# Remote-control police car that turns into a robot

**Who it's for**
- Children from six up, who want one toy that drives as a car and stands up as a robot at one press of a button.
- We sell it boxed in toy shops under our own brand. A contract maker builds it, tools included.

**What it must do**
- Change either way in 2 s or less, with no help by hand and no loose parts.
- Drive and turn on the spot in both forms, at 1 m/s or more as a car.
- As a robot, show a head, a chest and two arms, stand at least 165 mm tall, and stay up with the power off.
- Flash a roof beacon and light the floor beneath it.

**Limits**
- Car form within 260 x 115 x 80 mm, to fit our box insert.
- At most 420 g with cells.
- Three AA cells (IEC LR6, up to 14.5 x 50.5 mm), 4.5 V.
- Our handset is a separate project. It uses a 2.4 GHz link and must reach 10 m.

**Use and abuse**
- Hard indoor floors.
- 3,000 changes of form.
- Drops as in the toy standards.
- A child will force the body and arms by hand. That must not break the drive.

**Standards**
- EN 71, EN IEC 62115, ASTM F963 and the radio rules.
- The cells are reached only with a tool, and the cover's fastener stays with the cover.

**Volume and cost**
- 200,000 a year.
- USD 8.50 ex works, without handset and cells.

**The maker**
- A toy factory with its own tool room, plastics, paint and assembly lines. Its regular suppliers do die casting, sheet metal, turned and formed wire parts, rubber, extrusions, electronics, motors and packaging.

**Design reasoning**

## What the brief turns into

The toy drives in both forms, so the driven wheels must stay on the floor while the rest rises. The heaviest things (cells and motors) should stay down with them. I budget 340 g: cells 69, three motors 51, the rest of the base 124, and 96 for everything that rises.

Three load cases follow:
- **Lifting.** 50 g of chest, head and arms rise on a 105 mm link, with 46 g of legs and roof at half that lever: 9.81 x (0.050 x 0.105 + 0.046 x 0.0525) = 0.075 N m.
- **Driving.** Weight is 3.3 N. Rolling at 5% takes 0.17 N.
- **A child's hand**, which can exceed anything the motor does. The lift and the arms each need something that slips.

## A tail that stays down, a hood that stays level

The tail becomes the base. Legs with torso are one link, the cabin roof a second of equal length, and the hood with the chest joins their tops. The hood therefore rises without tilting.

| Question | Chosen | Weighed | Why it loses |
|---|---|---|---|
| Raising the front | Two parallel links | One hinge for the whole front | The nose ends on top, 134 mm above the hinge, where the head belongs |
| Steering | Two driven rear wheels and a caster | One drive motor, steered front wheels | The front wheels rise 116 mm, so the robot couldn't steer |
| Moving the arms | Rods worked by the neck joint | A motor in each shoulder | 34 g more at 105 mm adds 0.035 N m to the lift, plus motors and leads to pay for |
| Staying up | Worm drive | Spur gears | They need a latch or constant current |
| Skin | ABS | Die-cast zinc | Even at 1 mm walls its panels weigh about four times as much, and the lift must raise them |

Link length sets both overall sizes. The robot stands 82 mm plus the link, and the car is about 130 mm plus the link. The brief allows 83 to 130 mm, and I take 105.

The stroke is 96°. At 90° the front tyres would hang 13 mm above the floor; at 96° they clear it by 2 mm. They must not touch, or they would scrub when the car spins. It rolls on the rear tyres and the caster.

In car form the links lie only 11° from their dead centre, 6.6 mm apart. Pin play would let the hood nod. So the belt buckle rests on a post over the caster, and the chest's rails sit on the back of the legs.

## Doors that become arms without sweeping the room

A door on one hinge beside the wheel, turned 74°, would swing its rear end, 89 mm away, some 86 mm outward. Instead each door hangs on two parallel 35 mm links and moves 31 mm out and 29 mm forward, still facing ahead.

A pin 6.1 mm from the neck pivot pushes a rod by 2 x 6.1 x sin 48° = 9.1 mm. A 7.5 mm crank turns that into the 74°. A torsion spring takes up slack and presses the door shut. A sprung detent between crank and link lets a forced arm go, at an estimated 1 N.

The head hangs on the roof's upper pin. A lug on the roof lifts it over the last 55° of the stroke.

## What each axis needs and gets

All three motors are the same 130 size: 8,000 rpm at 1 mN m, held to 0.6 A by the controller. I assume 80% efficiency in the wheel trains and 31% in the lift.

| Axis | Needs | Gets |
|---|---|---|
| Rear wheels, 12.2:1 | 0.17 N in all | 0.8 x 12.2 x 1 mN m = 10 mN m each, 1.15 N in all |
| Lift, 516:1 | 0.075 N m, plus 0.011 for the door springs | 0.31 x 516 x 1 mN m = 0.16 N m; 0.29 at the current limit |

The lift's last mesh carries most. At 0.4 N m on a 13.2 mm pitch radius the tooth force is 30 N, so this pair has module 0.8 and the others 0.5. The worm's lead angle is 4.8°, which holds when friction exceeds about 0.08.

A face clutch with 45° vees protects the train. Its 12.6 N spring at 4.2 mm radius gives 0.19 N m at the knee without friction and 0.29 at a coefficient of 0.2. I expect 0.3 to 0.4 N m in use, to be tested. The vees form a closed ring, so the clutch seats again wherever it stops.

The knee turns on the sector's 6.6 mm journals. A steel hexagon pin, 3.5 mm across flats, keys the sector to both legs. At 0.4 N m its shear is about 48 N/mm², taken on a 3.5 mm circle.

## Materials and processes at 200,000 a year

| Pieces | Material | Process | What it asks of the shape |
|---|---|---|---|
| Panels, chassis, gear cases, leg and chest frames, rims | ABS | Injection moulding | Walls about 1.5 mm, draft, slides for cross holes |
| Worm, sector, motor pinions, axle and clutch gears, arm links, rods | Acetal | Injection moulding | Gates on faces that don't rub |
| Idlers, worm wheel, clutch pinion, caster wheel | PA6 | Injection moulding | Each gear meets acetal, never its own kind |
| Beacon lens | Clear PC | Injection moulding | Polished mould |
| Tyres | TPE | Injection moulding | Stretched on, keyed behind the spokes |
| Pins, axles, collared shafts | C10C steel, nickel plated | Cold heading | Heads and collars formed from the wire |
| Cell contacts | Spring steel, nickel plated | Stamping | Flat, with barbed legs |
| Springs | Spring steel or stainless wire | Coiling | Closed ends on the compression springs |
| Two circuit boards | FR4 | Board assembly | Flat, single outline |

The cost aim shapes the wheel drive. One case and one lid serve both sides, turned 180° to each other, so two moulds do the work of four.

## Bought parts and leads

Motors, slide switch, floor LED, connectors, dowels, the brass insert and screws are bought. There are 33 short tapping screws, 3 long ones and a captive M2 for the battery lid.

Battery, motors and lamps use connectors of 2.5, 2 and 1.5 mm pitch, so no lead fits a socket of another kind. Leads are 1 mm over the insulation. Only the beacon's pair crosses a moving joint, in a slack loop at the roof's lower hinge. The aerial is a 31 mm quarter wave.

## Building it, and getting back in

1. Contacts, switch, lamp and caster go into the chassis.
2. The wheel drive and lift drive, closed as units, are screwed down. Board, foot cover and rear shell follow.
3. The upper body is built aside, lowered over the knee, and keyed by driving the hexagon pin through.
4. The roof is hung on two long pins and its lead plugged in. Arms, cells and lid come last.

For repair, the roof's lower pin is pushed out, the roof swings up, and four screws free the rear shell. A punch through the right cheek drives the hexagon pin back out.

## Check against the brief

| Target | Verdict |
|---|---|
| Change in 2 s, no hand help or loose parts | Time to be tested; 96° at 93°/s is 1.0 s. The rest is met: the lift moves roof, head and arms, and all stay jointed |
| 1 m/s | To be tested on part-used cells; 654 rpm on 34 mm tyres is 1.16 m/s |
| Drive and turn on the spot in both forms | To be tested; the driven wheels and caster stay down in both forms, but a hard start may lift the caster unless the controller ramps it |
| Robot 165 mm tall, with head, chest and arms | Met, 187 mm |
| Stays up unpowered | To be tested; relies on worm friction. If that is under 0.08 when greased, the worm must be thicker, for a smaller lead angle |
| Car 260 x 115 x 80 mm | Met, about 234 x 100 x 68 mm |
| 420 g | To be tested; budget 340 g |
| Beacon and floor light | To be tested; places and leads are set, but the beacon's LEDs aren't drawn and must be added to its board |
| Three AA cells, 4.5 V | Met: the bay is 44.4 x 14.8 mm, with 55.1 mm between contacts; the largest cells take 43.5 x 14.5 x 50.5 mm, and the springs fill the rest |
| 10 m range | To be tested |
| Hard floors | To be tested |
| 3,000 changes, drops, forcing by hand | To be tested |
| Toy and radio standards | To be tested |
| Tool-only access, captive fastener | Met: three hooks and a captive screw |
| USD 8.50 | Not costed; quotes, and mould cavities for 200,000 a year, are still to be worked out. Served by one lift motor for the whole change, three equal motors and shared drive cases |

Trade-offs I accept, except the two marked open:
- The clutch depends on friction. Freshly greased, it may slip at the motor's limit, so the controller stops the lift after 2 s. Open: 0.19 N m without friction is less than the motor's 0.29, so the clutch needs a stronger spring or the lift motor a lower limit.
- There are no position sensors. The lift runs to its stops and is cut off after 0.3 s at the current limit.
- The cells' middle lies 11 mm behind the rear axle, so a hard start may lift the caster. The battery lid's rear edge then meets the floor after about 4°. Open: the controller must ramp the wheel motors up, at a rate to be worked out from the robot's centre of mass.
- The caster wheel is 6.6 mm and the battery lid clears the floor by 3 mm. Carpet isn't for this toy.
- The roof's rim is cut back where the arms pass, which leaves a gap at each side.

design.py (build123d, millimetres) builds the pieces and their assembly, and ends with product, the parts list, where each made piece names the folder of its shop programs. Its other words: bodies: what moves as one, the first standing still; joins: how the copies of a body hold; joints: a tree, each at 0 in the pose drawn; holds_by: the pair that keeps a setting, or hand, or load; flexible: thin and springy; stops: copies that meet at the end of a range; loops: pins that close a linkage; couples: gears, screws, belts and cables; followers: pushed along until they touch; rolls: how it runs on the floor; springs: their two ends; cables: drawn only; order: each copy with the way it comes from, and how far; show: about six seconds of the product at work; along: threaded on before the wire is fixed; yearly: how many are made in a year; spec: the ratings, loads, sizes and flows of such a product; drives: what moves each axis. Part 1 of 4:

FILE: design.py
"""Radio-controlled police car that rises into a robot. It stands in robot form; the origin is on the floor under the rear axle, the nose toward -y."""

from functools import cache
from math import acos, asin, atan2, cos, degrees, dist, hypot, pi, radians, sin, sqrt, tan

from build123d import *


ADD, CUT, KEEP = Mode.ADD, Mode.SUBTRACT, Mode.INTERSECT

# Outlines are corners (u, v) or (u, v, radius) across the way they are drawn out: (y, z) along x, (x, z) along y, (x, y) along z.
# Outlines and corners of symmetric pieces give the +x half.

# ---- Mouldings and fasteners
WALL, DRAFT, CORE_DRAFT, SHUT_OFF, GAP, ROOT_R = 1.5, 1, 0.6, 3, 0.2, 0.7
SCREW_D, SCREW_HEAD_D, SCREW_HEAD_H, SCREW_L, LONG_SCREW_L = 2.2, 4.2, 1.8, 6.5, 19  # ST2.2 pan head
PILOT_D, CLEAR_D, BOSS_D, CUP_D, WELL_D = 1.8, 2.5, 4.6, 7.4, 4.9
PIN_D, PIN_HEAD_D, PIN_HEAD_H, RUN_D, TIGHT_D, GEAR_BORE, GEAR_RUN_D, CLOSE_D, LEAD_IN = 2, 3.4, 0.7, 2.2, 1.97, 1.95, 2.15, 2.1, 0.3
SHORT_PIN_L, PIN_L, LONG_PIN_L, HINGE_PIN_L = 6.5, 8.5, 12, 38
PEG_D, GLUE_GAP, GRIP, KNURL_L, LAND_L, TOUCH = 2.4, 0.1, 0.05, 1.8, 2.8, 0.02  # TOUCH: between the faces of a stop

# ---- Axes
LINK_L, STROKE = 105, 96
KNEE, ROOF_FOOT = (-52, 41), (-20, 51)  # y, z
NECK, ROOF_HEAD = (KNEE[0], KNEE[1] + LINK_L), (ROOF_FOOT[0], ROOF_FOOT[1] + LINK_L)
SHOULDER, GUIDE = (22, -33), (27.1, -42.3)  # x, y of the links' pivots on the chest
ARM_LINK_L, ARM_ANGLE, CRANK_R, CRANK_ANGLE, NECK_CRANK_R = 35, 10, 7.5, -37, 6.1
HEAD_STROKE = 55
REAR_TYRE_D, REAR_TYRE_W, REAR_RIM_D, REAR_WHEEL_X = 34, 13, 26, 35.2
FRONT_TYRE_D, FRONT_TYRE_W, FRONT_RIM_D, FRONT_WHEEL_X = 30, 11, 23.4, 67
AXLE, FRONT_AXLE = (0, REAR_TYRE_D / 2), (-52, 133)
CASTER_Y, CASTER_TRAIL, CASTER_D, CASTER_W = -87, 5, 6.6, 2.8

# ---- Wheels
SPOKES, SPOKE_W, SPOKE_FORK, SPOKE_T, HUB_D, RIM_LIP, RIM_WALL, TREAD_BLOCKS, TREAD = 5, 1.2, 1.1, 2, 5, 1, 1.35, 30, (2.6, 0.9, 0.6)
RIM_FLANGE, TYRE_SEAT, TYRE_GRIP, TYRE_KEY = 1.2, 1.5, 0.38, (2, 0.8, 2.8)  # keys: width, height, length
REAR_HUB_START, FRONT_HUB_START, HUB_END = 3.2, 0.2, 2.2  # from the wheel's inner face; the bore ends short of the outer face

# ---- Gear trains
MODULE, SECTOR_MODULE, SHIFT, BACKLASH, WORM_PLAY = 0.5, 0.8, 0.35, 0.1, 0.05
PINION_Z, IDLER_Z, AXLE_GEAR_Z = 10, 36, 34
WORM_WHEEL_Z, CLUTCH_GEAR_Z, CLUTCH_PINION_Z, SECTOR_Z, SECTOR_TEETH = 32, 44, 9, 33, 11
WORM_R, WORM_L, WORM_START = 3, 11.5, 2
MOTOR_D, MOTOR_FLATS, MOTOR_L, MOTOR_NOSE, MOTOR_TAIL, MOTOR_SHAFT_L = 20, 15, 25, (6.15, 1.6), (10, 2.3), 9.5  # 130 size can
MOTOR_TAG, MOTOR_TAG_X, MOTOR_RPM, MOTOR_RATED, MOTOR_STALL = (0.4, 1.6, 2.5), 7.5, 8000, 0.001, 0.0045
VOLTS, STALL_AMPS, LIMIT_AMPS = 4.5, 1.5, 0.6  # the controller holds each motor to the limit
DRIVE_MOTOR, DRIVE_X = (8.4, 33), (24.2, 26.2, 32.6, 34.6)  # motor face, case floor, lid's inner and outer face
PINION_X, IDLER_X, AXLE_GEAR_X, AXLE_BOSS_X, HALF_AXLE_X, IDLER_SHAFT_L = (26.4, 31.9), (26.8, 29, 32.4), (29.3, 32), 38.2, (DRIVE_X[0], 45.8), 12
IDLER_SHAFT_X, THRUST_D, THRUST_H = 21.4, 4.2, 0.4  # collars that keep the gears' gated faces off case and lid
LIFT_MOTOR, CLUTCH_ANGLE, LIFT_X = (-39.5, 14.4), -12, 11.7  # y of its face, z of its axis; the way from knee to clutch; half the case
WORM_WHEEL_X, CLUTCH_GEAR_X, CLUTCH_PINION_X, SECTOR_X = (-7.7, -1.5, 1.5), (-6.7, -3.7), (-3.7, -2.2, 5.5), (0.3, 5.3)
RATCHET_TEETH, RATCHET_R, RATCHET_CREST, RATCHET_FLANK, FLANGE_D = 18, (3.2, 5.2), 0.1, 45, 11.4
SHROUD_D, SHROUD_X, SECTOR_WEB, SECTOR_POCKET = 9.3, -0.3, 1.8, ((5.3, 16), (10, 7))  # the pocket's inner and outer radius, and degrees from the end teeth
SPRING_D, SPRING_WIRE, SPRING_L, SPRING_FREE, SPRING_COILS, SPIGOT_D = 5.4, 0.7, 7.5, 10, 4, 3.9  # 12.6 N as fitted
CLUTCH_SHAFT_X, COLLAR_D, COLLAR_T, WORM_SHAFT_X, WORM_SHAFT_L = (-17.2, 10), 5, 0.8, -11.6, 20
HEX_AF, HEX_L, HEX_SEAT, JOURNAL_D, JOURNAL_X, SECTOR_HUB_D, SECTOR_CORE_D = 3.5, 52.2, 3.5, 6.6, 8.8, 7.3, 4.4
AXLE_HEAD, AXLE_POINT, AXLE_WAY_D, HEX_FUNNEL = (5.6, 2.6), (2.4, 1.5), 5.9, 1  # the lift axle's head and point: diameter, length

# ---- Gear cases
CASE_WALL = 1.3
SLEEVE_ROOM = [(16.1, 26, 1), (11.4, 22.8, 1), (-11.4, 22.8, 1), (-16.1, 26, 1), (-16.1, 40, 1), (-11.4, 43.2, 1), (11.4, 43.2, 1), (16.1, 40, 1)]
SLEEVE_END, SLEEVE_RIB, MOTOR_STOP_D, LEAD_NOTCH = 0.1, 1.4, (6.4, 4), (-12, -4.8, 7)
DRIVE_ROOM = [(9.5, 7.8, 9.2), (-9.5, 7.8, 9.2), (-9.5, 18, 1), (-12.3, 24.5, 8), (-11.9, 33.5, 8), (-4, 38.3, 8), (12.4, 37, 3.9), (12.3, 30, 2), (9.5, 24, 3)]
DRIVE_SCREWS, DRIVE_EAR_X, DRIVE_LUG, LUG_Z, LUG_W = [(-14.3, 38.2), (14.6, 20.5)], 31, (29.6, 21.5), (12, 13.6), 7
LIFT_CASE = [(-66.2, 6.6), (-19.1, 6.6, 2), (-19.1, 40, 3), (-20.5, 44.5, 2), (-16.8, 48.5, 3), (-16.8, 54.3, 3), (-23.5, 54.3, 3), (-27.5, 50.5, 2), (-41, 50.5, 12), (-47.5, 46.6, 2), (-57.6, 46.6, 5.4), (-57.6, 37, 3), (-60, 30, 3), (-60, 23.5, 1), (-66.2, 23.5, 1)]
LIFT_SCREWS, LIFT_LUGS, LIFT_LUG_X, BULKHEAD = [(-43.5, 25), (-22.2, 9.7), (-23.2, 45.8)], (-58, -26), 15.6, 1.5
LIFT_PEGS, LIFT_PEG_L, LIFT_PEG_PLAY, CLUTCH_CUP, ROOF_SPACER = [(-56.8, 25.2), (-21.9, 34.2)], 3, 0.15, (6.2, 15.3, 18.4), (5.6, 14.8)
GUARD_R, GUARD_Y, GUARD_Z, GUARD_X = 14.15, -53.6, 43, 5.8  # the room in the guard over the sector: radius, front, foot and depth
SECTOR_STOP, SECTOR_MARGIN = (6, 10.6, 2), 3.4  # the stop rib: from and to a radius, depth; degrees from the first tooth to the edge

# ---- Chassis
FLOOR_Z, SILL_Z = (5, 6.5), 8.8
FLOOR = [(0, 41.5), (33, 41.5, 5), (36.2, 33, 4), (36.2, 22, 2), (34, 19.5, 1), (34, -19.5, 1), (36, -24, 4), (35.5, -38, 9), (33, -54, 1), (25.6, -65, 1), (25.6, -76.5, 1), (0, -76.5)]
CELL_D, CELL_L, CELL_PITCH, CELL_Z, BAY_Y, BAY_X, BAY_TOP = 14.3, 50.3, 14.6, 12.3, (-17, 39), 22.2, 19.8  # bay for three IEC LR6 cells
BAY_WALL, LID_T, LID_LAP, LID_SLIDE, LID_SCREW = 1.4, 2, 1.2, 2.6, (28.2, 29)
LID_HOOKS, HOOK_W, HOOK_POST, HOOK_L, HOOK_T = [(-28.1, -14), (-28.1, 29), (21.2, -21.3)], 4, 2, 2.3, 1.4  # x of each hook's throat, and y
LID_THREAD_D, LID_PITCH, LID_THREAD_L, LID_SCREW_L, LID_WAIST_D, LID_HEAD = 2, 0.4, 3, 8, 1.4, (4, 1.6)  # captive M2 screw
INSERT, INSERT_Z, INSERT_BOSS_D = (3, 4), 12.1, 6  # brass insert M2: diameter, length
CONTACT_T, CONTACT_Z, CONTACT_LEG, CONTACT_W, CONTACT_BACK, CONTACT_SLOT, BARB = 0.3, (5.3, 8.5, 22.7), 1.6, 12.4, 0.15, 1, 0.4
PLATE_W, PLATE_TOP, CELL_SPRING_D, CELL_SPRING_WIRE, CELL_SPRING_FREE, CELL_SPRING_COILS = 7.6, 16.5, 5.5, 0.5, 8.8, 3  # 7 N as fitted, inside the LR6 base's 7 mm contact flat
CHEEK = [(26.3, -60), (30.2, -60), (30.2, -46), (26.3, -46)]
CHEEK_TOP, CHEEK_R = 49, 2.5
BUTTRESS = [(25.9, -64.8, 5), (27.2, -64.8, 5), (29, -61, 5), (29, -58, 5), (25.9, -58, 5), (26.1, -64.2, 20), (27.1, -64.2, 20), (28.8, -60.5, 20), (28.8, -58.5, 20), (26.1, -58.5, 20)]
TOE = [(10.6, -74, 5), (25.4, -74, 5), (24.5, -87, 5), (13, -92, 5), (10.6, -85, 5), (11.2, -74.5, 13), (21, -74.5, 12), (24.8, -74.5, 9.4), (24, -86.5, 8.2), (13.6, -91, 8.4), (11.2, -84.5, 12)]
TOE_TIP = [(15.5, -82, 5), (23, -82, 5), (22.4, -101, 5), (16.2, -101, 5), (16, -82.5, 10.9), (22.2, -82.5, 9.7), (21.8, -100.3, 7.8), (16.8, -100.3, 7.8)]
TOE_RIBS, TOE_RIB = [(-79, 13.3), (-83.5, 12.5), (-90, 10.3), (-94.5, 9.5)], (16.8, 21.4, 2.4)  # y and top; x from, x to, length
NOSE = [(0, -75), (11.6, -75), (11.6, -82), (10.3, -82), (3.6, -86, 1), (3, -90.4, 2.5), (0, -90.4)]
NOSE_Z, NOSE_POST = (8.7, 12.2), (2, -92.4, -89.4)  # the post: half its width, from y, to y
SHELL_SCREWS, FOOT_SCREW, CUP_Z = [(27.6, 37.4), (31.6, -30)], (18.3, -67.2), (7, 8.5)
SWITCH, SWITCH_BODY, SWITCH_KNOB, SWITCH_TRAVEL, SWITCH_PINS = (-19.5, -42), (6.6, 12.8, 6.4), (3, 3, 3), 2.2, (4.7, 3)  # SS-12D10
SWITCH_PLAY, SWITCH_FINGER = 0.1, (2.4, 2.6)  # width and height of the lift case's two fingers over it
LAMP, LAMP_Z = (21.5, -42), 10.2  # 3 mm LED

# ---- Boards
BOARD, BOARD_Y, BOARD_Z, BOARD_R, BOARD_SCREW = (48, 25, 1.2), 30.55, 27, 1.5, (19.3, 5.05)
AERIAL, AERIAL_L = (-14.6, 9), 31  # a quarter wave at 2.4 GHz
CONNECTORS = {  # JST series, two ways: socket, plug, pitch of the leads, and the pin row from the middle
    "EH": ((7.5, 3.8, 6), (6.3, 2.6, 6.6), 2.5, 0.3),
    "PH": ((5.9, 4.5, 6), (4.7, 3.3, 6.6), 2, 0.55),
    "ZH": ((4.5, 3.5, 4.5), (3.3, 2.3, 4.6), 1.5, 0.45),
}
BATTERY_SERIES, MOTOR_SERIES, LAMP_SERIES = CONNECTORS  # so that no lead fits a socket of another kind
SOCKETS, SOCKET_PITCH, SOCKET_Y, SOCKET_FLOOR = (BATTERY_SERIES, LAMP_SERIES, *[MOTOR_SERIES] * 3, LAMP_SERIES), 7.2, -8.75, 1.4
STRIP, STRIP_HOLE_X, STRIP_SOCKET_X, WIRE_D, WIRE_BEND = (31, 6, 0.8), 13, 7, 1, 3.2

# ---- Foot cover
FOOT_SIDE = [(-56, 6.5), (-73.8, 6.7), (-70, 22, 1), (-68.5, 23.8, 1), (-63.5, 26, 1), (-60.5, 30, 1), (-56, 30.4)]
INSTEP_SIDE = [(-56, 12.2), (-80.5, 12.5), (-76.4, 18.8, 9), (-71.5, 24, 6), (-62.6, 30.6, 2), (-61, 34.5, 1), (-59.5, 44, 1), (-56, 44.3)]
CASE_ROOM = [(-50, 5), (-66.5, 5.1), (-66.5, 23.8), (-60.3, 24), (-60.3, 30.5), (-57.9, 37), (-57.9, 50), (-50, 50)]
FOOT_X, INSTEP_X = 25.6, 11.1
ANKLE_PAD = [(12.6, -61, 29.9), (24.2, -61, 29.9), (12.6, -63.2, 29.7), (24.2, -63.2, 29.7), (12.6, -65.2, 25.6), (24.2, -65.2, 25.6)]
ANKLE_CHEVRON = [(15.8, -63.9, 29.4), (21, -63.9, 29.4), (18.4, -65.3, 26.6)]
SHOE_PAD, SHOE_PAD_Y = [(12.8, 21), (23.8, 21), (23.8, 15, 4.6), (12.8, 15, 4.6)], (-69.6, -72.8)
SHOE_CAP = [(13.8, -69, 24), (22.8, -69, 24), (13.8, -70.4, 23.6), (22.8, -70.4, 23.6), (13.8, -71.4, 21.2), (22.8, -71.4, 21.2)]
INSTEP_RIDGE = [(6, -72.4, 23.7), (6, -73.5, 23.2), (6, -74, 22)]
CHAIN, CHAIN_X, CHAIN_LINK = [(-64.6, 29.2), (-66.8, 27.5), (-69, 25.9), (-71.2, 24.1), (-73.2, 22.1), (-75.1, 20.1), (-76.9, 17.9)], (6.6, 9), (1.3, 1, 0.9)  # y and z of each link; x of both strands; width, length, height

# ---- Rear shell and wing: y, then the section from sill to middle
TAIL_ROWS = [
    (48, [(47.2, 3), (45.7, 28), (38.8, 31), (36, 36.4), (32, 38.5), (23, 38.5), (13, 39.5), (0, 40)]),
    (34, [(49.4, 3), (47.8, 29.5), (45, 32.8), (43, 39.5), (37, 43), (25, 42.5), (14, 44), (0, 44.5)]),
    (18, [(50.3, 3), (48.5, 32), (47.2, 36.4), (45, 42), (38, 45.5), (26, 45.6), (15, 47.8), (0, 48.4)]),
    (0, [(50.5, 3), (48.6, 33), (47.6, 38), (45, 43), (37.5, 47.3), (27, 47.8), (16, 51), (0, 51.8)]),
    (-18, [(49.7, 3), (47.9, 31), (46.4, 36.5), (43.6, 42), (36.5, 47.5), (28, 48.6), (17, 53), (0, 54)]),
    (-38, [(43.5, 3), (41.9, 28), (40.6, 35), (39.1, 41), (35, 47), (28, 48.4), (17, 52), (0, 53)]),
    (-62, [(35.4, 3), (33.9, 26), (33.1, 32), (32.3, 38), (31.2, 44), (27, 46), (16, 48), (0, 49)]),
]
TAIL_PLAN = [(0, 46.2), (30, 46, 20), (46.4, 42, 5), (56, 16), (56, -70), (0, -70)]
TAIL_SIDE = [(50, 9.1), (40, 9.3), (20, 11.6), (-19, 11.6), (-45, 9.1), (-57.5, 9.1), (-59, 12), (-47.7, 44), (-44, 56), (50, 56)]
TAIL_CORNER = [(52, 20, 13), (52, 48, 24), (30, 48, 5), (52, 20, 0), (52, 48, 0), (30, 48, 0)]
HINGE_WAY_X, HINGE_WAY_W, TIE = 27.5, 6.6, (3, 26.5)  # the rib from rear post to wall: width and foot
TAIL_OPENING = [(0, -12.5), (21, -12.5, 3), (27, -30, 6), (30.6, -45), (30.6, -70), (0, -70)]
REAR_ARCH = [(21.8, 2), (19.4, 25, 6), (10, 37, 5), (-7, 36.6, 9), (-18.9, 25, 9), (-21.3, 2)]
TAIL_SCOOP = [(37, 7, 1), (31.6, 5, 1), (37.4, -17, 30), (39.4, -33), (48, -33), (40, -14, 20)]
SCOOP_SIDE = [(10, 45.2), (-2, 44.6, 20), (-17, 43.6, 12), (-36, 36), (-36, 60), (10, 60)]
TAIL_VENT = [(30.6, -29.4, 46.4), (31.8, -28.4, 46.4), (35.2, -33, 44.2), (34, -34.4, 44.2), (29, -29.6, 50), (32, -26.4, 50), (36.4, -32.8, 50), (34, -36.4, 50)]
TAIL_FLUTE = [(37.2, -37.4, 46), (37.7, -40, 28), (39.6, -44.6, 14), (48, -27, 46), (48, -38, 14), (38, -46, 46), (40.6, -49, 14), (48, -50, 46), (48, -50, 14)]
DIFFUSER, DIFFUSER_XS = [(45.2, 9.2), (47.6, 9.2), (47.2, 15), (45.2, 25)], (5, 14, 23)  # fins on a lip under the tail
TAIL_LOUVRES, TAIL_LOUVRE, RELIEF, BLEND = (-6, 0, 6, 12), (14, 3.4), 0.5, 1.6
WING_BLADE = [(0, 36.5, 54.6), (0, 47, 55), (0, 46.6, 53), (0, 37, 53.4), (43.4, 35, 52.8), (43.4, 45.5, 53.6), (43.4, 45, 51.8), (43.4, 35.4, 51.6)]
WING_PLATE, WING_PLATE_X, WING_Z = [(47.4, 55), (35.5, 55.2), (47.5, 53.2), (33, 53.2), (22, 44.4), (28.5, 44), (45, 48)], 44, 53.2
WING_PYLONS, WING_PYLON_X = ([(44.4, 56), (35, 55.6), (44.6, 53.2), (34.6, 53.2), (33.5, 45), (41, 44)], [(36, 51), (23, 51), (20, 49), (21, 47.9), (35, 45)]), 9.5
WING_PEG_Y, WING_PEG_Z = 29, 42

# ---- Leg frame and torso front
SEAM_Y, LEG_X, LUG_T, NECK_X = -57.5, (12.1, 25.9), 3, (12.5, 16)
LEG_FRAME = [(0, 72), (7, 72, 2), (12.1, 64, 2), (12.1, 32), (25.9, 32), (25.9, 63.5, 1), (24.2, 66, 1), (20.5, 81, 1), (18.7, 84, 1), (18.7, 116, 1), (16, 121), (8.6, 121), (8.6, 115, 1), (0, 115)]
FLANK_RIBS = [(23.8, 67.6, 1.6, 0.6), (22.9, 71.2, 1.6, 0.6), (22, 74.8, 1.6, 0.6), (21, 79, 3, 1.1)]  # on the thighs' sides: x, z, width, height
LEG_BACK = [(-60, 30), (-52, 30), (-45, 38.5, 2), (-45, 62, 1), (-42, 66, 1), (-42.5, 80, 1), (-48, 85, 1), (-48, 103, 1), (-55, 108, 1), (-55, 125), (-60, 125)]
NECK_SIDE = [(-55, 116), (-55, 138, 2), (-49.6, 143.5, 2), (-49.6, 148.4, 2.3), (-54, 148.4, 2.6), (-55.6, 145), (-60, 142, 2), (-68, 129.4, 2), (-68, 122.1), (-57.5, 121.05), (-57.5, 116)]
NECK_RIB, NECK_RIB_X = [(-48.8, 101.3), (-48.8, 102.6), (-55.7, 107.6), (-55.7, 122.6), (-64.8, 122.6), (-64.8, 114), (-61.5, 106), (-58, 101.3)], (12.6, 14.8)
NECK_FRAME, NECK_FRAME_Y = [(0, 122.1), (14, 122.1), (14, 129.4), (10.3, 129.4), (10.3, 123.7), (0, 123.7)], (-68, -66.2)
TORSO_SCREWS, TORSO_SEAT, TORSO_ROOM_X, HEAD_ROOM = [(19, 55), (9, 97)], -53.5, 17.2, (8.7, 118, -64)
TORSO = [(16, SEAM_Y, 120.9), (18.9, SEAM_Y, 116), (18.9, SEAM_Y, 85), (7, SEAM_Y, 75), (15.7, -66, 120.6), (18.5, -62.5, 114), (18.4, -62, 95), (9, -69.3, 120.5), (0, -71.6, 120.4), (0, -72.6, 108), (7, -69.6, 96), (0, -71.6, 92), (17, -61.5, 86), (0, -70, 79), (6, -68, 78)]
# Armour: each plate's outline from the front, and the vault of its face from above
ARMOUR = {
    "chest": ([(0, 120.8), (16.8, 120.8), (17.2, 119.4), (22.9, 117.8), (19.4, 113.8), (13.4, 107.4), (6.6, 104.8), (4.8, 99.8), (0, 98.8)], [(0, -74.4), (7, -72.2), (15, -68.4), (23, -63.4), (23, -62), (20, -60.3), (18.9, SEAM_Y)]),
    "ribs": ([(0, 110), (15.4, 110), (14, 105.6), (8.2, 102.8), (6.1, 96.3), (0, 95)], [(0, -73.4), (7, -71.2), (15, -67.4), (19, -64), (19, SEAM_Y)]),
    "waist": ([(0, 94), (4, 94), (4, 88), (0, 88)], [(0, -72.7), (5, -71.4), (5, SEAM_Y)]),
    "tab": ([(6.4, 92), (13, 92.8), (9.6, 86), (7.2, 87.4)], [(0, -74.2), (14, -67.8), (14, SEAM_Y)]),
    "belt": ([(0, 89.5), (5.5, 89.1), (9.4, 85.6), (10.8, 86.2), (14.2, 92.7), (22, 94), (21.3, 85.1), (6.2, 75.2), (5.8, 78.6), (0, 81.5)], [(0, -74.4), (5.8, -72.2), (14, -68.6), (22.1, -64), (22.1, -62.4), (18.9, SEAM_Y)]),
}
ARMOUR_GROOVES = {"chest": [(17.4, 117.4), (11.4, 113.8), (7.2, 110)], "belt": [(20.6, 89.8), (16.6, 86.8), (14.2, 85), (10.1, 83.6), (6.4, 86.2)]}
GROOVE = (1, 0.4)  # width and depth
GEM = [(10, -71.2, 120.4), (8, -72.2, 113.7), (0, -74.7, 108), (0, -75.8, 111), (0, -75.8, 115.5), (3.6, -74.4, 120.4), (0, -74.7, 120.4), (4.8, -74.4, 115)]
BUCKLE = [(5.4, -72.6, 88.8), (0, -75.2, 89.2), (0, -75.2, 82.2), (5.6, -72.6, 79.6)]
GROIN = [(5.6, SEAM_Y, 82), (5.2, SEAM_Y, 67.4), (4.8, -71, 80), (0, -72.6, 81), (4.6, -68.8, 69.3), (0, -70.4, 68)]
THIGH = [(8, SEAM_Y, 80), (16.6, SEAM_Y, 82), (23.4, SEAM_Y, 63), (12.2, SEAM_Y, 63), (8.8, -63.6, 78.5), (15, -63.6, 80), (21.8, -61.8, 64.4), (12.8, -61.8, 64.4)]
THIGH_RIBS, THIGH_RIB = [(12.9, -64.1, 75.6), (14, -63.7, 72.6), (15.1, -63.3, 69.6), (16.2, -62.9, 66.6)], (2.8, 0.9, 0.5)
SHIN, SHIN_Z, SHIN_GROOVES, SHIN_GROOVE = [(12.1, SEAM_Y), (12.2, -59), (18.7, -60.7), (25.8, -58.8), (25.9, SEAM_Y)], (39, 64), (45, 52, 58.5), (0.7, 0.4)
SHIN_OVAL = (22.9, 44.8, 2.4, 9.4, -60.5)

# ---- Roof: z, then the section from rim to middle
ROOF_ROWS = [
    (164, [(37, -27), (35, -18), (32, -16.4), (20, -15.8), (0, -15.7)]),
    (152, [(40, -27), (38.2, -18), (33.5, -14.8), (20, -13.4), (0, -13.1)]),
    (136, [(41.4, -27), (38.6, -17), (30.5, -9.5), (19, -7), (0, -6.6)]),
    (119, [(41, -27), (37.4, -16), (27.5, -5.8), (18, -3.8), (0, -3.4)]),
    (102, [(39.6, -27), (36, -16), (26.5, -6), (17, -3.9), (0, -3.5)]),
    (83, [(37, -27), (33.6, -17), (25, -9.2), (16, -7.2), (0, -6.8)]),
    (64, [(32, -27), (29, -18.5), (22, -13.6), (14, -12), (0, -11.7)]),
    (44, [(25, -27), (22.5, -19.5), (19.5, -17), (12, -16.4), (0, -16.2)]),
]
ROOF_SIDE = [(-17.9, 159), (-17.8, 147, 3), (-14.5, 141, 4), (-14.4, 130, 6), (-20.3, 122, 6), (-20.6, 100), (-20.3, 76), (-20.3, 62), (-18, 55), (-18, 49), (5, 49), (5, 159)]
ROOF_PLAN = [(0, 150), (9.6, 150), (9.6, 160), (30, 160, 3), (41.5, 145), (46, 100), (46, 45), (0, 45)]
WINDSCREEN, SIDE_WINDOW, BACK_WINDOW = [(0, 147), (29, 146, 3), (24, 128, 3), (0, 127.4)], [(35, 141, 1), (36.3, 118), (34.6, 97, 1), (28.6, 100, 2), (28.4, 121, 3)], [(0, 100.6), (1.6, 100.6), (7.6, 92.8), (13.6, 85.4, 2), (12, 80, 2), (0, 80)]
ROOF_STEPS = [(5, 124.6), (19.5, 124.6, 1), (19.5, 87.6), (17, 87.6), (11, 95), (5, 103)]  # sunk on each side of the spine and the back window
ROOF_STEP_SIDE = [(-6.4, 127), (-7.8, 120), (-5.6, 118.8), (-7.8, 106.6), (-5.8, 103.6), (-10.6, 85), (5, 85), (5, 127)]
ROOF_LUG_X, ROOF_LUG_R = (12.5, 16.5), 2.8
BEACON_Z, BEACON, BEACON_Y = 112, (36, 9.6, 5.4), -2.4
BRACKET = [(0, 74), (9.4, 74, 0.5), (14.9, 62, 3), (14.9, 55), (18, 55), (23.4, 64.5, 2), (29.4, 83), (0, 83)]
BRACKET_Y, BRACKET_SCREW, BRACKET_LEG_X = (-18.4, -16.9), (15, 76), (15, 19)
BRIDGE_X, BRIDGE_Y, BRACKET_SEAT = 7.6, (-12.7, -10.4), 0.5  # the bridge's hollow: half its width, y at its foot and top
LEAD_CLIP, LEAD_CLIP_Y = (-4.4, 1.8, 78.6, 81.6), -14.2  # middle and width of its gap, from z, to z
FLAP_SIDE = [(-18.7, 187.4), (-20.2, 187.2), (-16.8, 160), (-15.2, 153.5), (-14.6, 150.3), (-12.8, 150.3), (-13.5, 153.5), (-15.2, 160.4)]
FLAP_X, FLAP_TIP, FLAP_TAIL, FLAP_PEG, FLAP_LUG_X = 9.2, (7.6, 184), [(-16.6, 154), (-13.1, 141), (-11.6, 141), (-14.5, 150.3), (-14.5, 154)], (4.5, 144.5), (5.9, 8.4)
FLAP_RIB = [(-19, 151), (-16, 143), (-13.4, 141.4), (-12.4, 141.4), (-15, 150.4), (-14.3, 153.5)]
FLAP_CHEVRON = [(0, -19.9, 177.5), (8.6, -19.5, 174.3), (8.6, -17.8, 161), (0, -17.8, 161)]

# ---- Chest
CHEST_Z, SKIRT_Z = (129.5, 131), 133.3
SPLITTER = [(0, -81.7), (13, -80.5, 4), (25, -71.5, 3), (33, -70, 2), (44.8, -62.6, 1), (45.2, -46, 1), (32.4, -46, 1), (32.4, -36), (29.8, -33), (29.8, -25.6, 1), (24, -25.6, 1), (24, -30.2), (19.6, -30.2), (19.6, -35), (16.4, -35), (16.4, -43.2), (20, -43.2), (20, -56), (18.7, -60), (18.7, -69.2, 1), (6, -69.2), (3, -67.4), (0, -67.4)]
GRILLE = [(0, -76, 136), (9, -73.6, 136.2), (27.5, -61.8, 142.4)]  # x, y and top of the wall behind the air inlet
SKIRT = [(29, -69.5), (33, -69.3), (43, -62.6), (42.2, -61.3), (32.4, -67.8), (29, -68)]
CANARD, SKIRT_TEETH, SKIRT_TOOTH_D = [(38, -65.9, 135.4), (43.4, -62.2, 138), (43.4, -61, 138), (37.4, -64.9, 135.4)], [(34.4, -68.2), (36.2, -67), (38, -65.8)], 1.1
WINGLET, WINGLET_X = [(-62, 130.5), (-60.5, 137), (-57.5, 140.2), (-53.5, 140.2), (-49, 133), (-49, 130.5)], 43.9
RAIL = [(-43.2, 130.5), (-35, 130.5), (-29.3, 141), (-27, 147), (-19.5, 147.2), (-17.5, 154, 2), (-17.5, 158.3, 2.2), (-22.6, 158.3, 2), (-24, 154.6), (-32, 151.2), (-44, 149.2), (-54.6, 148.1, 2), (-54.6, 143.5, 2), (-45.7, 143.6, 1), (-44.5, 141)]
RAIL_X, HEAD_REST = (16.4, 18.6), [(-21.1, 149.6), (-22.6, 147.4), (-19.8, 147.4), (-19.8, 149.6)]
CHEST_RIBS = (  # from each rail to the wall behind the air inlet, and to the hood's screw
    [(20.2, -65.8), (22, -64.7), (22, -39), (18, -39), (18, -42.4), (20.2, -42.4)],
    [(21, -46), (32.8, -51.5), (33.6, -49.8), (21, -43.9)],
)
CHEST_RIB_TOP = 136.5
CHEST_SEAT, DOOR_STOP_Y, LINK_STOP = (-55, 113.7, 117), (-33, -29.6), (19.4, -22.7, -19.8, 143.2)  # on the legs' back: y, from z, to z; the link's stop: x, from y, to y, foot
HOOD_SCREWS, FENDER_PILOT_Z = [(0, -71.4), (36, -52)], 148
HOOD_FOOT, HOOD_REAR = 122, [(-24.2, 120), (-24.7, 170), (0, 170), (0, 120)]
# The hood's bodies: y, then the section from the foot outside; a third figure is the length of a crease's blend
HOOD_DECK = [  # channel floor and spine
    (-82, [(40, HOOD_FOOT), (39.5, 125), (7.5, 131), (5.5, 135.2), (0, 135.9)]),
    (-72, [(40, HOOD_FOOT), (39.5, 132.5), (12.2, 138.8), (9.4, 142.7), (0, 143.5)]),
    (-61, [(40, HOOD_FOOT), (39.5, 141.5), (15.2, 146.6), (12.6, 149.7), (0, 150.3)]),
    (-50, [(40, HOOD_FOOT), (39.5, 149), (15.4, 151.7), (12.8, 154.6), (0, 155)]),
    (-37, [(40, HOOD_FOOT), (39.5, 153.2), (14.7, 153.6), (12.4, 158.2), (0, 158.6)]),
    (-23, [(40, HOOD_FOOT), (39.5, 159.4), (14.4, 159.4), (12.4, 161.4), (0, 161.6)]),
]
HOOD_PANEL = [  # from the air inlet up to the channel's mouth
    (-83, [(41, HOOD_FOOT), (40.5, 127.5), (7, 133.4), (0, 132.4)]),
    (-70, [(41, HOOD_FOOT), (40.5, 137.4), (9.7, 143.1), (0, 142.1)]),
    (-57, [(41, HOOD_FOOT), (40.5, 146.3), (11.6, 151), (0, 150)]),
    (-44, [(41, HOOD_FOOT), (40.5, 153.4), (12, 156.2), (0, 155.2)]),
]
HOOD_FENDER = [
    (-70, [(33.6, HOOD_FOOT), (33.2, 127, 3), (32.4, 130.6, 3), (29.9, 131.4, 1), (29.4, HOOD_FOOT)]),
    (-66, [(35.8, HOOD_FOOT), (35.1, 134.5, 4), (33.3, 139.6, 4), (29.8, 141, 1), (29, HOOD_FOOT)]),
    (-61, [(38.4, HOOD_FOOT), (37.6, 139.5, 5), (34.4, 145.8, 5), (29.2, 147.6, 1), (27.8, HOOD_FOOT)]),
    (-54, [(41.8, HOOD_FOOT), (40.8, 143.5, 5), (36.2, 150.4, 5), (27.8, 152.4, 1), (23, HOOD_FOOT)]),
    (-45, [(44.8, HOOD_FOOT), (43.6, 147.5, 5), (38.2, 154.6, 5), (26.4, 156, 1), (15, HOOD_FOOT)]),
    (-34, [(45.4, HOOD_FOOT), (44, 151.5, 5), (39.2, 158.2, 5), (29, 159.2, 1), (13, HOOD_FOOT)]),
    (-21, [(45, HOOD_FOOT), (43.4, 155.5, 5), (39.6, 161.4, 5), (34.4, 162.4, 1), (15, HOOD_FOOT)]),
]
HOOD_PLAN = [(0, -78.7), (8.4, -76.4, 6), (19, -70, 40), (33.6, -59.6), (35.6, -50), (36, -15), (0, -15)]
PANEL_PLAN, FENDER_NOSE = [(0, -90), (33, -90), (33, -45), (27, -47.6), (15.8, -60), (0, -60)], -68.6
HOOD_ARCH, HOOD_ARCH_X = [(-48.8, 120), (-45.4, 147, 6), (-41, 152.6, 8), (-34, 155.4, 12), (-20, 157.5), (-20, 120)], 35
AIR_INLET = [(0, 120), (30.4, 120), (27.8, 142.9), (8.5, 136.7), (0, 136.5)]
HOOD_SHOULDER = [(45.6, -46), (41.2, -41.5, 6), (39.2, -34), (36.8, -20), (50, -20), (50, -46)]
HOOD_SLOT = [(0, -52.7), (9.7, -52.7, 2.5), (9.7, -15), (0, -15)]
BLADE, BLADE_SECTION = [(0, -82, 133.2), (11, -79.4, 133.4), (30.5, -66, 136)], (2.4, 1.2)
BLADE_FOOT = [(28.9, -67.1), (30, -66.5), (30, -64), (28.7, -64.85)]
STRUTS = (  # above and below the blade
    [(6.8, -75.4, 138.6), (9.6, -74.2, 138.8), (6.8, -76.9, 138.4), (9.6, -75.7, 138.6), (7.2, -77.8, 134.2), (9.6, -79.6, 134.2), (13, -77.9, 134.4), (12.8, -75.8, 134.4)],
    [(9.6, -79.6, 133.8), (14.7, -76.8, 134.3), (13.6, -75.9, 134.3), (10.2, -77.8, 133.8), (12, -80.4, 131.2), (16, -78.2, 131.2), (15.2, -77.2, 131.2), (11.4, -79.2, 131.2)],
)
HEADLAMP, HEADLAMP_D, LAMP_STREAK = (34.3, -58.4), 2.6, [(31.4, -56), (33.6, -56), (37.4, -44), (36, -43), (31.6, -52.6)]

# ---- Head
HEAD_Y = -41.2
SKULL = [(0, 152.1), (1, 152.1), (5.6, 152.5), (8.2, 158, 6), (8.3, 166, 9), (5, 174.2, 4), (0, 174.2)]  # radius, z
VISOR = [(0, 158.8), (3.5, 158.8), (7.4, 161.5), (7.4, 165), (0, 161.8)]
BROW = [(0, -51.4, 161.8), (0, -51, 164.6), (5.6, -46.6, 169.6), (7, -46.8, 166)]
CREST = [(0, -51.3, 163.5), (1.2, -50.4, 165.5), (1.4, -47.8, 171), (0, -48.4, 171.4), (1.4, -43.5, 174.2), (0, -43.5, 174.5)]
JAW = [(0, -49.6, 152.8), (3, -48.8, 152.8), (3.4, -50, 155.6), (0, -50.8, 155.4), (7.6, -46, 160), (6.8, -45.4, 156)]
HEAD_PEGS, LEVER_X, LEVER_R, HEAD_TAIL, TAIL_GUSSET = [(0, 168), (0, 158.5)], (3.5, 5.5), 2.6, (2.6, -18.6, -17, 148), 5

# ---- Push rods, links and arms
ROD_Z, ROD_X, ROD_PIN_Y, ROD_FORK_X, ROD_FORK_TOP, PRONG, CROSSHEAD, FORK_DIP = (137, 138.8), GUIDE[0], -48.1, (19, 21), 143.4, 2.4, 1.6, 0.5
KEEL_Y, KEEL_Z, GROOVE_X, GROOVE_END = -31, 134.6, (24.1, 29.7), -26.2  # the rod's tail, and the ribs that guide it
GUIDE_SHAFT_Z, GUIDE_SHAFT_L, GUIDE_HUB_D = 132, 20, 4
COIL_R, COIL_WIRE, COIL_TURNS, COIL_Z, COIL_PRELOAD = 2.5, 0.5, 10, (139.3, 145.4), 195  # door springs: 12 N mm open, 8 shut
COIL_IN, COIL_OUT, COIL_LEG, COIL_HOOK, SPRING_POST = 153, -35, 9.3, (0.75, 148.2), (2.8, 8, 141)  # headings of the legs; hook: radius, top; post: diameter, place on the leg, top
LOWER_LINK_Z, UPPER_LINK_Z, LINK_W, LINK_HUB_D = (141.5, 144.5), (146, 149), 4.8, 5.2
CRANK_Z, CRANK_HUB_D, CRANK_TIP_D, SHOULDER_SHAFT_Z, SPIGOT_TOP = (139, 141.5), 6.2, 3.6, (134.5, 152.2), 148
SHOULDER_SPRING_WIRE, SHOULDER_SPRING_L, SHOULDER_SPRING_FREE, SHOULDER_SPRING_COILS, SHOULDER_SPIGOT_D = 0.6, 4.8, 6.7, 2.5, 4.1  # 7.8 N as fitted
DOG_L, DOG_W, DOG_H, DOG_FLANK = 4.6, 2, 0.7, 40  # the shoulder's detent
DOOR_ROWS = [  # y, then the section from sill to waist
    (40, [(64, 124), (75.4, 124), (77, 134, 3), (77.6, 146, 3), (76.6, 159, 3), (74.6, 164.4, 2), (64, 166.6)]),
    (10, [(64, 123), (75.6, 123), (77.2, 133, 3), (78, 145, 3), (77, 156, 3), (74.8, 161, 2), (64, 164.4)]),
    (-26, [(64, 121), (76.4, 121), (77.6, 131, 3), (78.2, 142, 3), (77.7, 151, 3), (76.2, 154.8, 1.6), (64, 156.2)]),
    (-52, [(64, 120), (76.8, 120), (77.8, 130, 3), (78.4, 141, 3), (78.4, 151, 3), (78.2, 154.8, 1), (64, 155.6)]),
]
DOOR_SIDE = [(37.1, 172), (37.1, 162.6), (31.9, 158.4), (20.1, 142.7, 3), (18, 132.4, 3), (-33, 127.7), (-69, 123.9), (-80, 123.7), (-80, 172)]
DOOR_INSIDE = [(77.4, -43), (73.6, -41.6), (70.4, -26, 20), (69.9, -6), (69.2, 8), (68.2, 21, 2), (73, 32, 2), (73.4, 40), (85, 40), (85, -43.2)]
DOOR_PANEL = [(25, 158), (-27, 151.5), (-22, 135.6), (8, 139.8), (14, 144)]
HOUSING_X, FENDER_RISE, HOUSING_FOOT, FENDER_LIP_X, STUB_BOSS = 63, 1.5, 128.9, 75.6, (7.4, 61.9, 64)
FENDER = [(HOUSING_X, 0), (HOUSING_X, 13.4, 9), (68.3, 19.3, 12), (77.4, 21.9, 2), (79.5, 20, 1.5), (79.5, 0)]  # x, and radius about a line above the axle
WHEEL_ROOM = [(HOUSING_X + WALL, 0), (HOUSING_X + WALL, 12.8, 7.5), (69, 17.8, 10), (78.8, 18.7, 2), (80, 19.7), (80, 0)]
HOUSING_RIBS, HOUSING_RIB = (131, 133, 135), (-41, -36.4, 0.9, 64.2)  # ribs: z; from y, to y, width, x of the crest
KNUCKLE = [(70.6, -31.4), (65.8, -35.4, 4), (63, -39.3, 2.2), (59.8, -39.3, 2.5), (52.9, -27.6, 3), (54.8, -22.2, 3), (70.6, -22)]
KNUCKLE_CHEEK, KNUCKLE_WALL, KNUCKLE_EAR_Y, KNUCKLE_SCREWS, KNUCKLE_SEAT, ELBOW_PIN_L = 2.4, 2, -15, [(-28.2, 145.2), (-18.8, 145.2)], 0.5, 10.8

# ---- Caster
FORK_Z, FORK_X, FORK_HUB_D = (7.1, 8.6), (1.6, 3.2), 4.2


# ================================================================ Features
def spot(way, u, v, level):
    """The point (u, v) of an outline that lies across that way, at a level along it."""
    return Vector({"x": (level, u, v), "y": (u, level, v), "z": (u, v, level)}[way])


def polar(centre, radius, angle):
    return centre[0] + radius * cos(radians(angle)), centre[1] + radius * sin(radians(angle))


def bearing(a, b):
    """The direction from a to b, in degrees."""
    return degrees(atan2(b[1] - a[1], b[0] - a[0]))


def swung(point, pivot):
    """Where a point (y, z) stands after the lift's stroke about that pivot."""
    return polar(pivot, dist(pivot, point), bearing(pivot, point) + STROKE)


def other(points):
    """The same corners on the -x side."""
    return [(-p[0], *p[1:]) for p in points]


def whole(half):
    """A symmetric outline, or cloud of corners, from its +x half."""
    straight = [p for p, q in ((half[0], half[1]), (half[-1], half[-2])) if p == (0, q[1])]
    return [p for p in half if p not in straight] + [p for p in other(half)[::-1] if p[0]]


def rect(u0, u1, v0, v1, radius=0):
    return [(u0, v0, radius), (u1, v0, radius), (u1, v1, radius), (u0, v1, radius)]


def turning(points):
    """1 if the outline runs anticlockwise, else -1."""
    return 1 if sum(a[0] * b[1] - a[1] * b[0] for a, b in zip(points, points[1:] + points[:1])) > 1e-9 else -1


def inset(points, by):
    """The outline with its sides moved inward, all by one distance or each by its own."""
    count, sense, moved = len(points), turning(points), []
    by = by if isinstance(by, list) else [by] * count
    for k, corner in enumerate(points):
        (ax, ay), (bx, by_) = (polar((0, 0), sense, bearing(p, q) + 90) for p, q in ((points[k - 1], corner), (corner, points[(k + 1) % count])))
        bend = ax * by_ - ay * bx
        if abs(bend) < 0.3 and ax * bx + ay * by_ > 0:
            reach = (by[k - 1] + by[k]) / 2 / (1 + ax * bx + ay * by_)
            du, dv = (ax + bx) * reach, (ay + by_) * reach
        else:
            du, dv = (by[k - 1] * by_ - by[k] * ay) / bend, (by[k] * ax - by[k - 1] * bx) / bend
        radius = corner[2] if len(corner) > 2 else 0
        moved.append((corner[0] + du, corner[1] + dv, radius and max(radius - by[k] * (1 if bend * sense > 0 else -1), 0.3)))
    return moved


def outline(way, points, level):
    """The face inside an outline, with its corners rounded."""
    corners, runs = [spot(way, p[0], p[1], level) for p in points], []
    for k, corner in enumerate(corners):
        back, on = corners[k - 1] - corner, corners[(k + 1) % len(corners)] - corner
        half = radians(back.get_angle(on)) / 2
        leg = min((points[k][2] if len(points[k]) > 2 else 0) / tan(half), 0.49 * back.length, 0.49 * on.length)
        crown = (back.normalized() + on.normalized()).normalized() * (leg * (1 - sin(half)) / cos(half)) if leg > 0.01 else None
        runs.append([corner + back.normalized() * leg, corner + crown, corner + on.normalized() * leg] if crown else [corner])
    arcs = [[Edge.make_three_point_arc(*run)] if len(run) > 1 else [] for run in runs]
    return Face(Wire([edge for k, run in enumerate(runs) for edge in (*arcs[k], Edge.make_line(run[-1], runs[(k + 1) % len(runs)][0]))]))


def sides(solid, both):
    return [solid, solid.mirror(Plane.YZ)] if both else [solid]


def prism(way, points, start, end, draft=DRAFT):
    """An outline drawn out from one level to another, narrowing by its draft."""
    pull = spot(way, 0, 0, end - start)
    solid = Solid.extrude(outline(way, points, start), pull)
    walls = [face for face in solid.faces() if abs(face.normal_at().dot(pull.normalized())) < 0.5]
    return solid.draft(walls, Plane(spot(way, 0, 0, start), z_dir=pull), draft) if draft else solid


def pad(way, points, start, end, draft=DRAFT, mode=ADD, both=False):
    add(sides(prism(way, points, start, end, draft), both), mode=mode)


def rod(way, place, d, start, end, draft=0):
    """A round bar from one level to another, narrowing by its draft."""
    plane, length = Plane(spot(way, *place, start), z_dir=spot(way, 0, 0, end - start)), abs(end - start)
    return Solid.make_cone(d / 2, d / 2 - length * tan(radians(draft)), length, plane) if draft else Solid.make_cylinder(d / 2, length, plane)


def core(way, place, d, mouth, end, draft=0, lead_in=LEAD_IN):
    """The room in a round hole, with its lead-in."""
    hole = rod(way, place, d, mouth, end, draft)
    return hole.fuse(rod(way, place, d + 2 * lead_in, mouth, mouth + lead_in * 1.2 * (1 if end > mouth else -1), 45)) if lead_in else hole


def boss(way, places, d, start, end, draft=-DRAFT, mode=ADD, both=False):
    """Round bosses, d across at their free end (start), growing toward their root."""
    add([solid for place in places for solid in sides(rod(way, place, d, start, end, draft), both)], mode=mode)


def pocket(way, points, start, end, draft=DRAFT):
    """A room cut from one level to another, rounded where its walls meet its floor."""
    hollow = prism(way, points, start, end, draft)
    floor = hollow.faces().sort_by(Axis((0, 0, 0), spot(way, 0, 0, end - start)))[-1]
    add(hollow.fillet(ROOT_R, floor.edges()), mode=CUT)


def bore(way, places, d, mouth, end, draft=0, both=False, lead_in=LEAD_IN):
    """Cored holes with a lead-in at the mouth."""
    add([solid for place in places for solid in sides(core(way, place, d, mouth, end, draft, lead_in), both)], mode=CUT)


def pilot(way, places, mouth, end, both=False):
    """Holes for self-tapping screws."""
    bore(way, places, PILOT_D, mouth, end, CORE_DRAFT, both)


def pin_seat(places, mouth, end):
    """Upright holes on both sides that taper to a short land, where a pin's knurl bites."""
    land = end + LAND_L
    bore("z", places, TIGHT_D + 2 * (mouth - land) * tan(radians(CORE_DRAFT)), mouth, land, CORE_DRAFT, both=True)
    bore("z", places, TIGHT_D, land, end, both=True, lead_in=0)


def block(corners):
    """The faceted block that spans these corners."""
    return ConvexPolyhedron(corners, mode=Mode.PRIVATE).solid()


def facets(corners, mode=ADD, both=False):
    add(sides(block(corners), both), mode=mode)


def room(corners, opening, wall=WALL):
    """The hollow inside a faceted block, open toward one side."""
    hollow = Solid.make_box(500, 500, 500, Plane((-250, -250, -250)))
    for face in block(corners).faces():
        hollow = hollow.split(Plane(face).offset(0.5 if face.normal_at().dot(Vector(opening)) > 0.99 else -wall), keep=Keep.BOTTOM)
    return hollow.solid()

def skirted(way, corners, level, draft=2):
    """A plate's corners, and its outline carried back along the way to a level, spreading by the draft."""
    k = "xyz".index(way)
    flat, rim = sorted({p[:k] + p[k + 1 :] for p in corners}), []
    for run in (flat, flat[::-1]):
        chain = []
        for p in run:
            while len(chain) > 1 and turning([*chain[-2:], p]) < 0:
                chain.pop()
            chain.append(p)
        rim += chain[:-1]
    spread = max(abs(level - p[k]) for p in corners) * tan(radians(draft))
    return [*corners, *(tuple(spot(way, u, v, level)) for u, v, _ in inset(rim, -spread))]


def fin(side, x, thickness, widest):
    """The corners of an upright plate with this side view, which thins away from its widest level."""
    return [(x + s * (thickness / 2 - abs(z - widest) * tan(radians(DRAFT))), y, z) for y, z, *_ in side for s in (1, -1)]


def skin(way, rows, wall=0):
    """A body panel lofted through its sections, with blended creases; with a wall, the room under it. A section that ends on the middle is mirrored there."""
    full = [(level, points + other(points)[-2::-1] if points[-1][0] == 0 else points) for level, points in rows]
    wires = []
    for k, (level, points) in enumerate(full):
        (before, p), (after, q) = full[max(k - 1, 0)], full[min(k + 1, len(full) - 1)]
        walls = []
        for i in range(len(points) - 1):
            nu, nv = polar((0, 0), 1, bearing(points[i], points[i + 1]) + 90)
            rise = sum(nu * (q[j][0] - p[j][0]) + nv * (q[j][1] - p[j][1]) for j in (i, i + 1)) / 2
            walls.append(wall * hypot(1, rise / (after - before)))
        moved = inset(points, [*walls, -wall])
        corners = [spot(way, u, v, level) for u, v, _ in moved]
        poles = [corners[0]]
        for a, b, c, (*_, blend) in zip(corners, corners[1:], corners[2:], moved[1:]):
            back, on = (b + (end - b).normalized() * min(blend or BLEND, 0.3 * (end - b).length) for end in (a, c))
            poles += [back, b, on]
        poles.append(corners[-1])
        spans = len(poles) - 3
        wires.append(Wire([Edge.make_bspline(poles, [0, 0, 0, *range(spans + 1), spans, spans, spans], 3), Edge.make_line(corners[-1], corners[0])]))
    return Solid.make_loft(wires)


def recess(way, points, start, end, floor, both=False):
    """A shallow panel sunk into a skin, down to the body 'floor'."""
    add([solid for punch in prism(way, points, start, end).cut(floor).solids() for solid in sides(punch, both)], mode=CUT)


def sunk(way, plan, side, low, high, draft, wall=0):
    """A deep pocket in a skin, with that plan at its low level and that floor from the side; with a wall, the body round it."""
    return prism(way, inset(plan, -wall), low, high, -draft).intersect(prism("x", inset(side, -wall), 0, 60, 0)).solid()


def turned(profile, centre=(0, 0)):
    """A profile (radius, z) revolved about an upright axis."""
    return Solid.revolve(outline("y", profile, 0), 360, Axis.Z).translate((*centre, 0))


def teeth(module, count, shift, level, only=None):
    """An involute gear's face, 20 degrees, with a tooth on +x; or a sector of only so many teeth, anticlockwise from there."""
    pitch, pressure = module * count / 2, radians(20)
    base, root, tip = pitch * cos(pressure), pitch + module * (shift - 1.25), pitch + module * (shift + (0.85 if shift > 0 else 1))
    involute = lambda angle: tan(angle) - angle
    half = lambda r: degrees((pi / 2 + 2 * shift * tan(pressure) - BACKLASH) / count + involute(pressure) - involute(acos(min(base / r, 1))))
    start = max(base, root)
    flank, edges, step = (start, (2 * start + tip) / 3, tip), [], 360 / count
    at = lambda r, angle: Vector(*polar((0, 0), r, angle), level)
    for k in range(only or count):
        up, down = ([at(r, k * step + s * half(r)) for r in flank] for s in (-1, 1))
        feet = [at(root, k * step + s * half(start)) for s in (-1, 1)]
        edges += [Edge.make_three_point_arc(*up), Edge.make_line(up[-1], down[-1]), Edge.make_three_point_arc(*down[::-1])]
        if start > root:
            edges += [Edge.make_line(feet[0], up[0]), Edge.make_line(down[0], feet[1])]
        edges.append(Edge.make_line(feet[1], at(0, 0) if k + 1 == only else at(root, (k + 1) * step - half(start))))
    return Face(Wire(edges + ([Edge.make_line(at(0, 0), at(root, -half(start)))] if only else [])))


def gear(module, count, shift, start, end, only=None):
    extrude(teeth(module, count, shift, start, only), end - start, dir=(0, 0, 1))


def centres(module, a, b):
    return module * (a + b) / 2


def meshed(phase, a, b, direction):
    """Where a tooth of a gear of b teeth stands, if one of its mate stands at phase and it lies in that direction from the mate."""
    return direction + 180 + 180 / b - (phase - direction) * a / b


# ================================================================ Places that follow from the sizes
FIRST, SECOND = centres(MODULE, PINION_Z, IDLER_Z), centres(MODULE, PINION_Z, AXLE_GEAR_Z)
SPAN = dist(AXLE, DRIVE_MOTOR)
IDLER = polar(AXLE, SECOND, bearing(AXLE, DRIVE_MOTOR) + degrees(acos((SECOND**2 + SPAN**2 - FIRST**2) / (2 * SECOND * SPAN))))
CLUTCH = polar(KNEE, centres(SECTOR_MODULE, CLUTCH_PINION_Z, SECTOR_Z), CLUTCH_ANGLE)
WORM_DROP = CLUTCH[1] - (LIFT_MOTOR[1] + WORM_R + MODULE * WORM_WHEEL_Z / 2 + WORM_PLAY)
WORM_WHEEL = (CLUTCH[0] + sqrt(centres(MODULE, PINION_Z, CLUTCH_GEAR_Z) ** 2 - WORM_DROP**2), CLUTCH[1] - WORM_DROP)
SECTOR_PHASE = CLUTCH_ANGLE - STROKE / 2 - (SECTOR_TEETH - 1) * 180 / SECTOR_Z
WHEEL_RATIO = IDLER_Z * AXLE_GEAR_Z / PINION_Z**2
LIFT_RATIO = WORM_WHEEL_Z * CLUTCH_GEAR_Z / PINION_Z * SECTOR_Z / CLUTCH_PINION_Z
NECK_CRANK = polar(NECK, NECK_CRANK_R, -90 - STROKE / 2)
ROD_STROKE = 2 * (NECK[0] - NECK_CRANK[0])
CRANK = polar(SHOULDER, CRANK_R, CRANK_ANGLE)
ARM_STROKE = degrees(asin(sin(radians(CRANK_ANGLE)) + ROD_STROKE / CRANK_R)) - CRANK_ANGLE
SHOULDER_COLLAR = LOWER_LINK_Z[1] + SHOULDER_SPRING_L + COLLAR_T
ELBOW, GUIDE_END = polar(SHOULDER, ARM_LINK_L, ARM_ANGLE), polar(GUIDE, ARM_LINK_L, ARM_ANGLE)
KNUCKLE_Z = (LOWER_LINK_Z[0] - GAP - KNUCKLE_CHEEK, UPPER_LINK_Z[1] + GAP + KNUCKLE_CHEEK)
ELBOW_PIN_Z = KNUCKLE_Z[0] + PIN_HEAD_H
ARM_SHUT = ARM_ANGLE + ARM_STROKE
DOOR_TRAVEL = ELBOW[0] - polar(SHOULDER, ARM_LINK_L, ARM_SHUT)[0]
COIL_START, COIL_END = (polar(GUIDE, COIL_R, heading + 90) for heading in (COIL_IN, ARM_ANGLE + COIL_OUT))
COIL_REACH = (COIL_R * cos(radians(COIL_OUT)) + (LINK_W + COIL_WIRE) / 2) / sin(radians(-COIL_OUT))
COIL_TIPS = ((*polar(COIL_START, -COIL_LEG, COIL_IN), COIL_Z[0]), (*polar(COIL_END, COIL_REACH, ARM_ANGLE + COIL_OUT), COIL_HOOK[1]))
CASTER_AXLE = (CASTER_Y - CASTER_TRAIL, CASTER_D / 2)
BAY_MID, CONTACT_Y = sum(BAY_Y) / 2, (BAY_Y[1] - BAY_Y[0]) / 2 - CONTACT_BACK
CONTACT_ENDS = (Pos(0, BAY_MID - CONTACT_Y), Pos(0, BAY_MID + CONTACT_Y) * Rot(0, 0, 180))
CELL_ROOM = CONTACT_Y - CONTACT_T  # from the bay's middle to a contact's face
CELL_SPRING_L = 2 * CELL_ROOM - CELL_L
CELLS = [(k * CELL_PITCH, way) for k, way in ((1, -1), (0, 1), (-1, -1))]  # x, and the way that plus points along y
BOARD_SCREWS = [(s * BOARD_SCREW[0], BOARD_Y + BOARD_SCREW[1]) for s in (1, -1)]
SOCKET_XS = [(k - (len(SOCKETS) - 1) / 2) * SOCKET_PITCH for k in range(len(SOCKETS))]
LAMP_SOCKET, LAMP_PLUG, LAMP_PITCH, LAMP_PIN_ROW = CONNECTORS[LAMP_SERIES]
SCREW_DEPTH = SCREW_L - WALL + 0.8  # a pilot hole under a wall
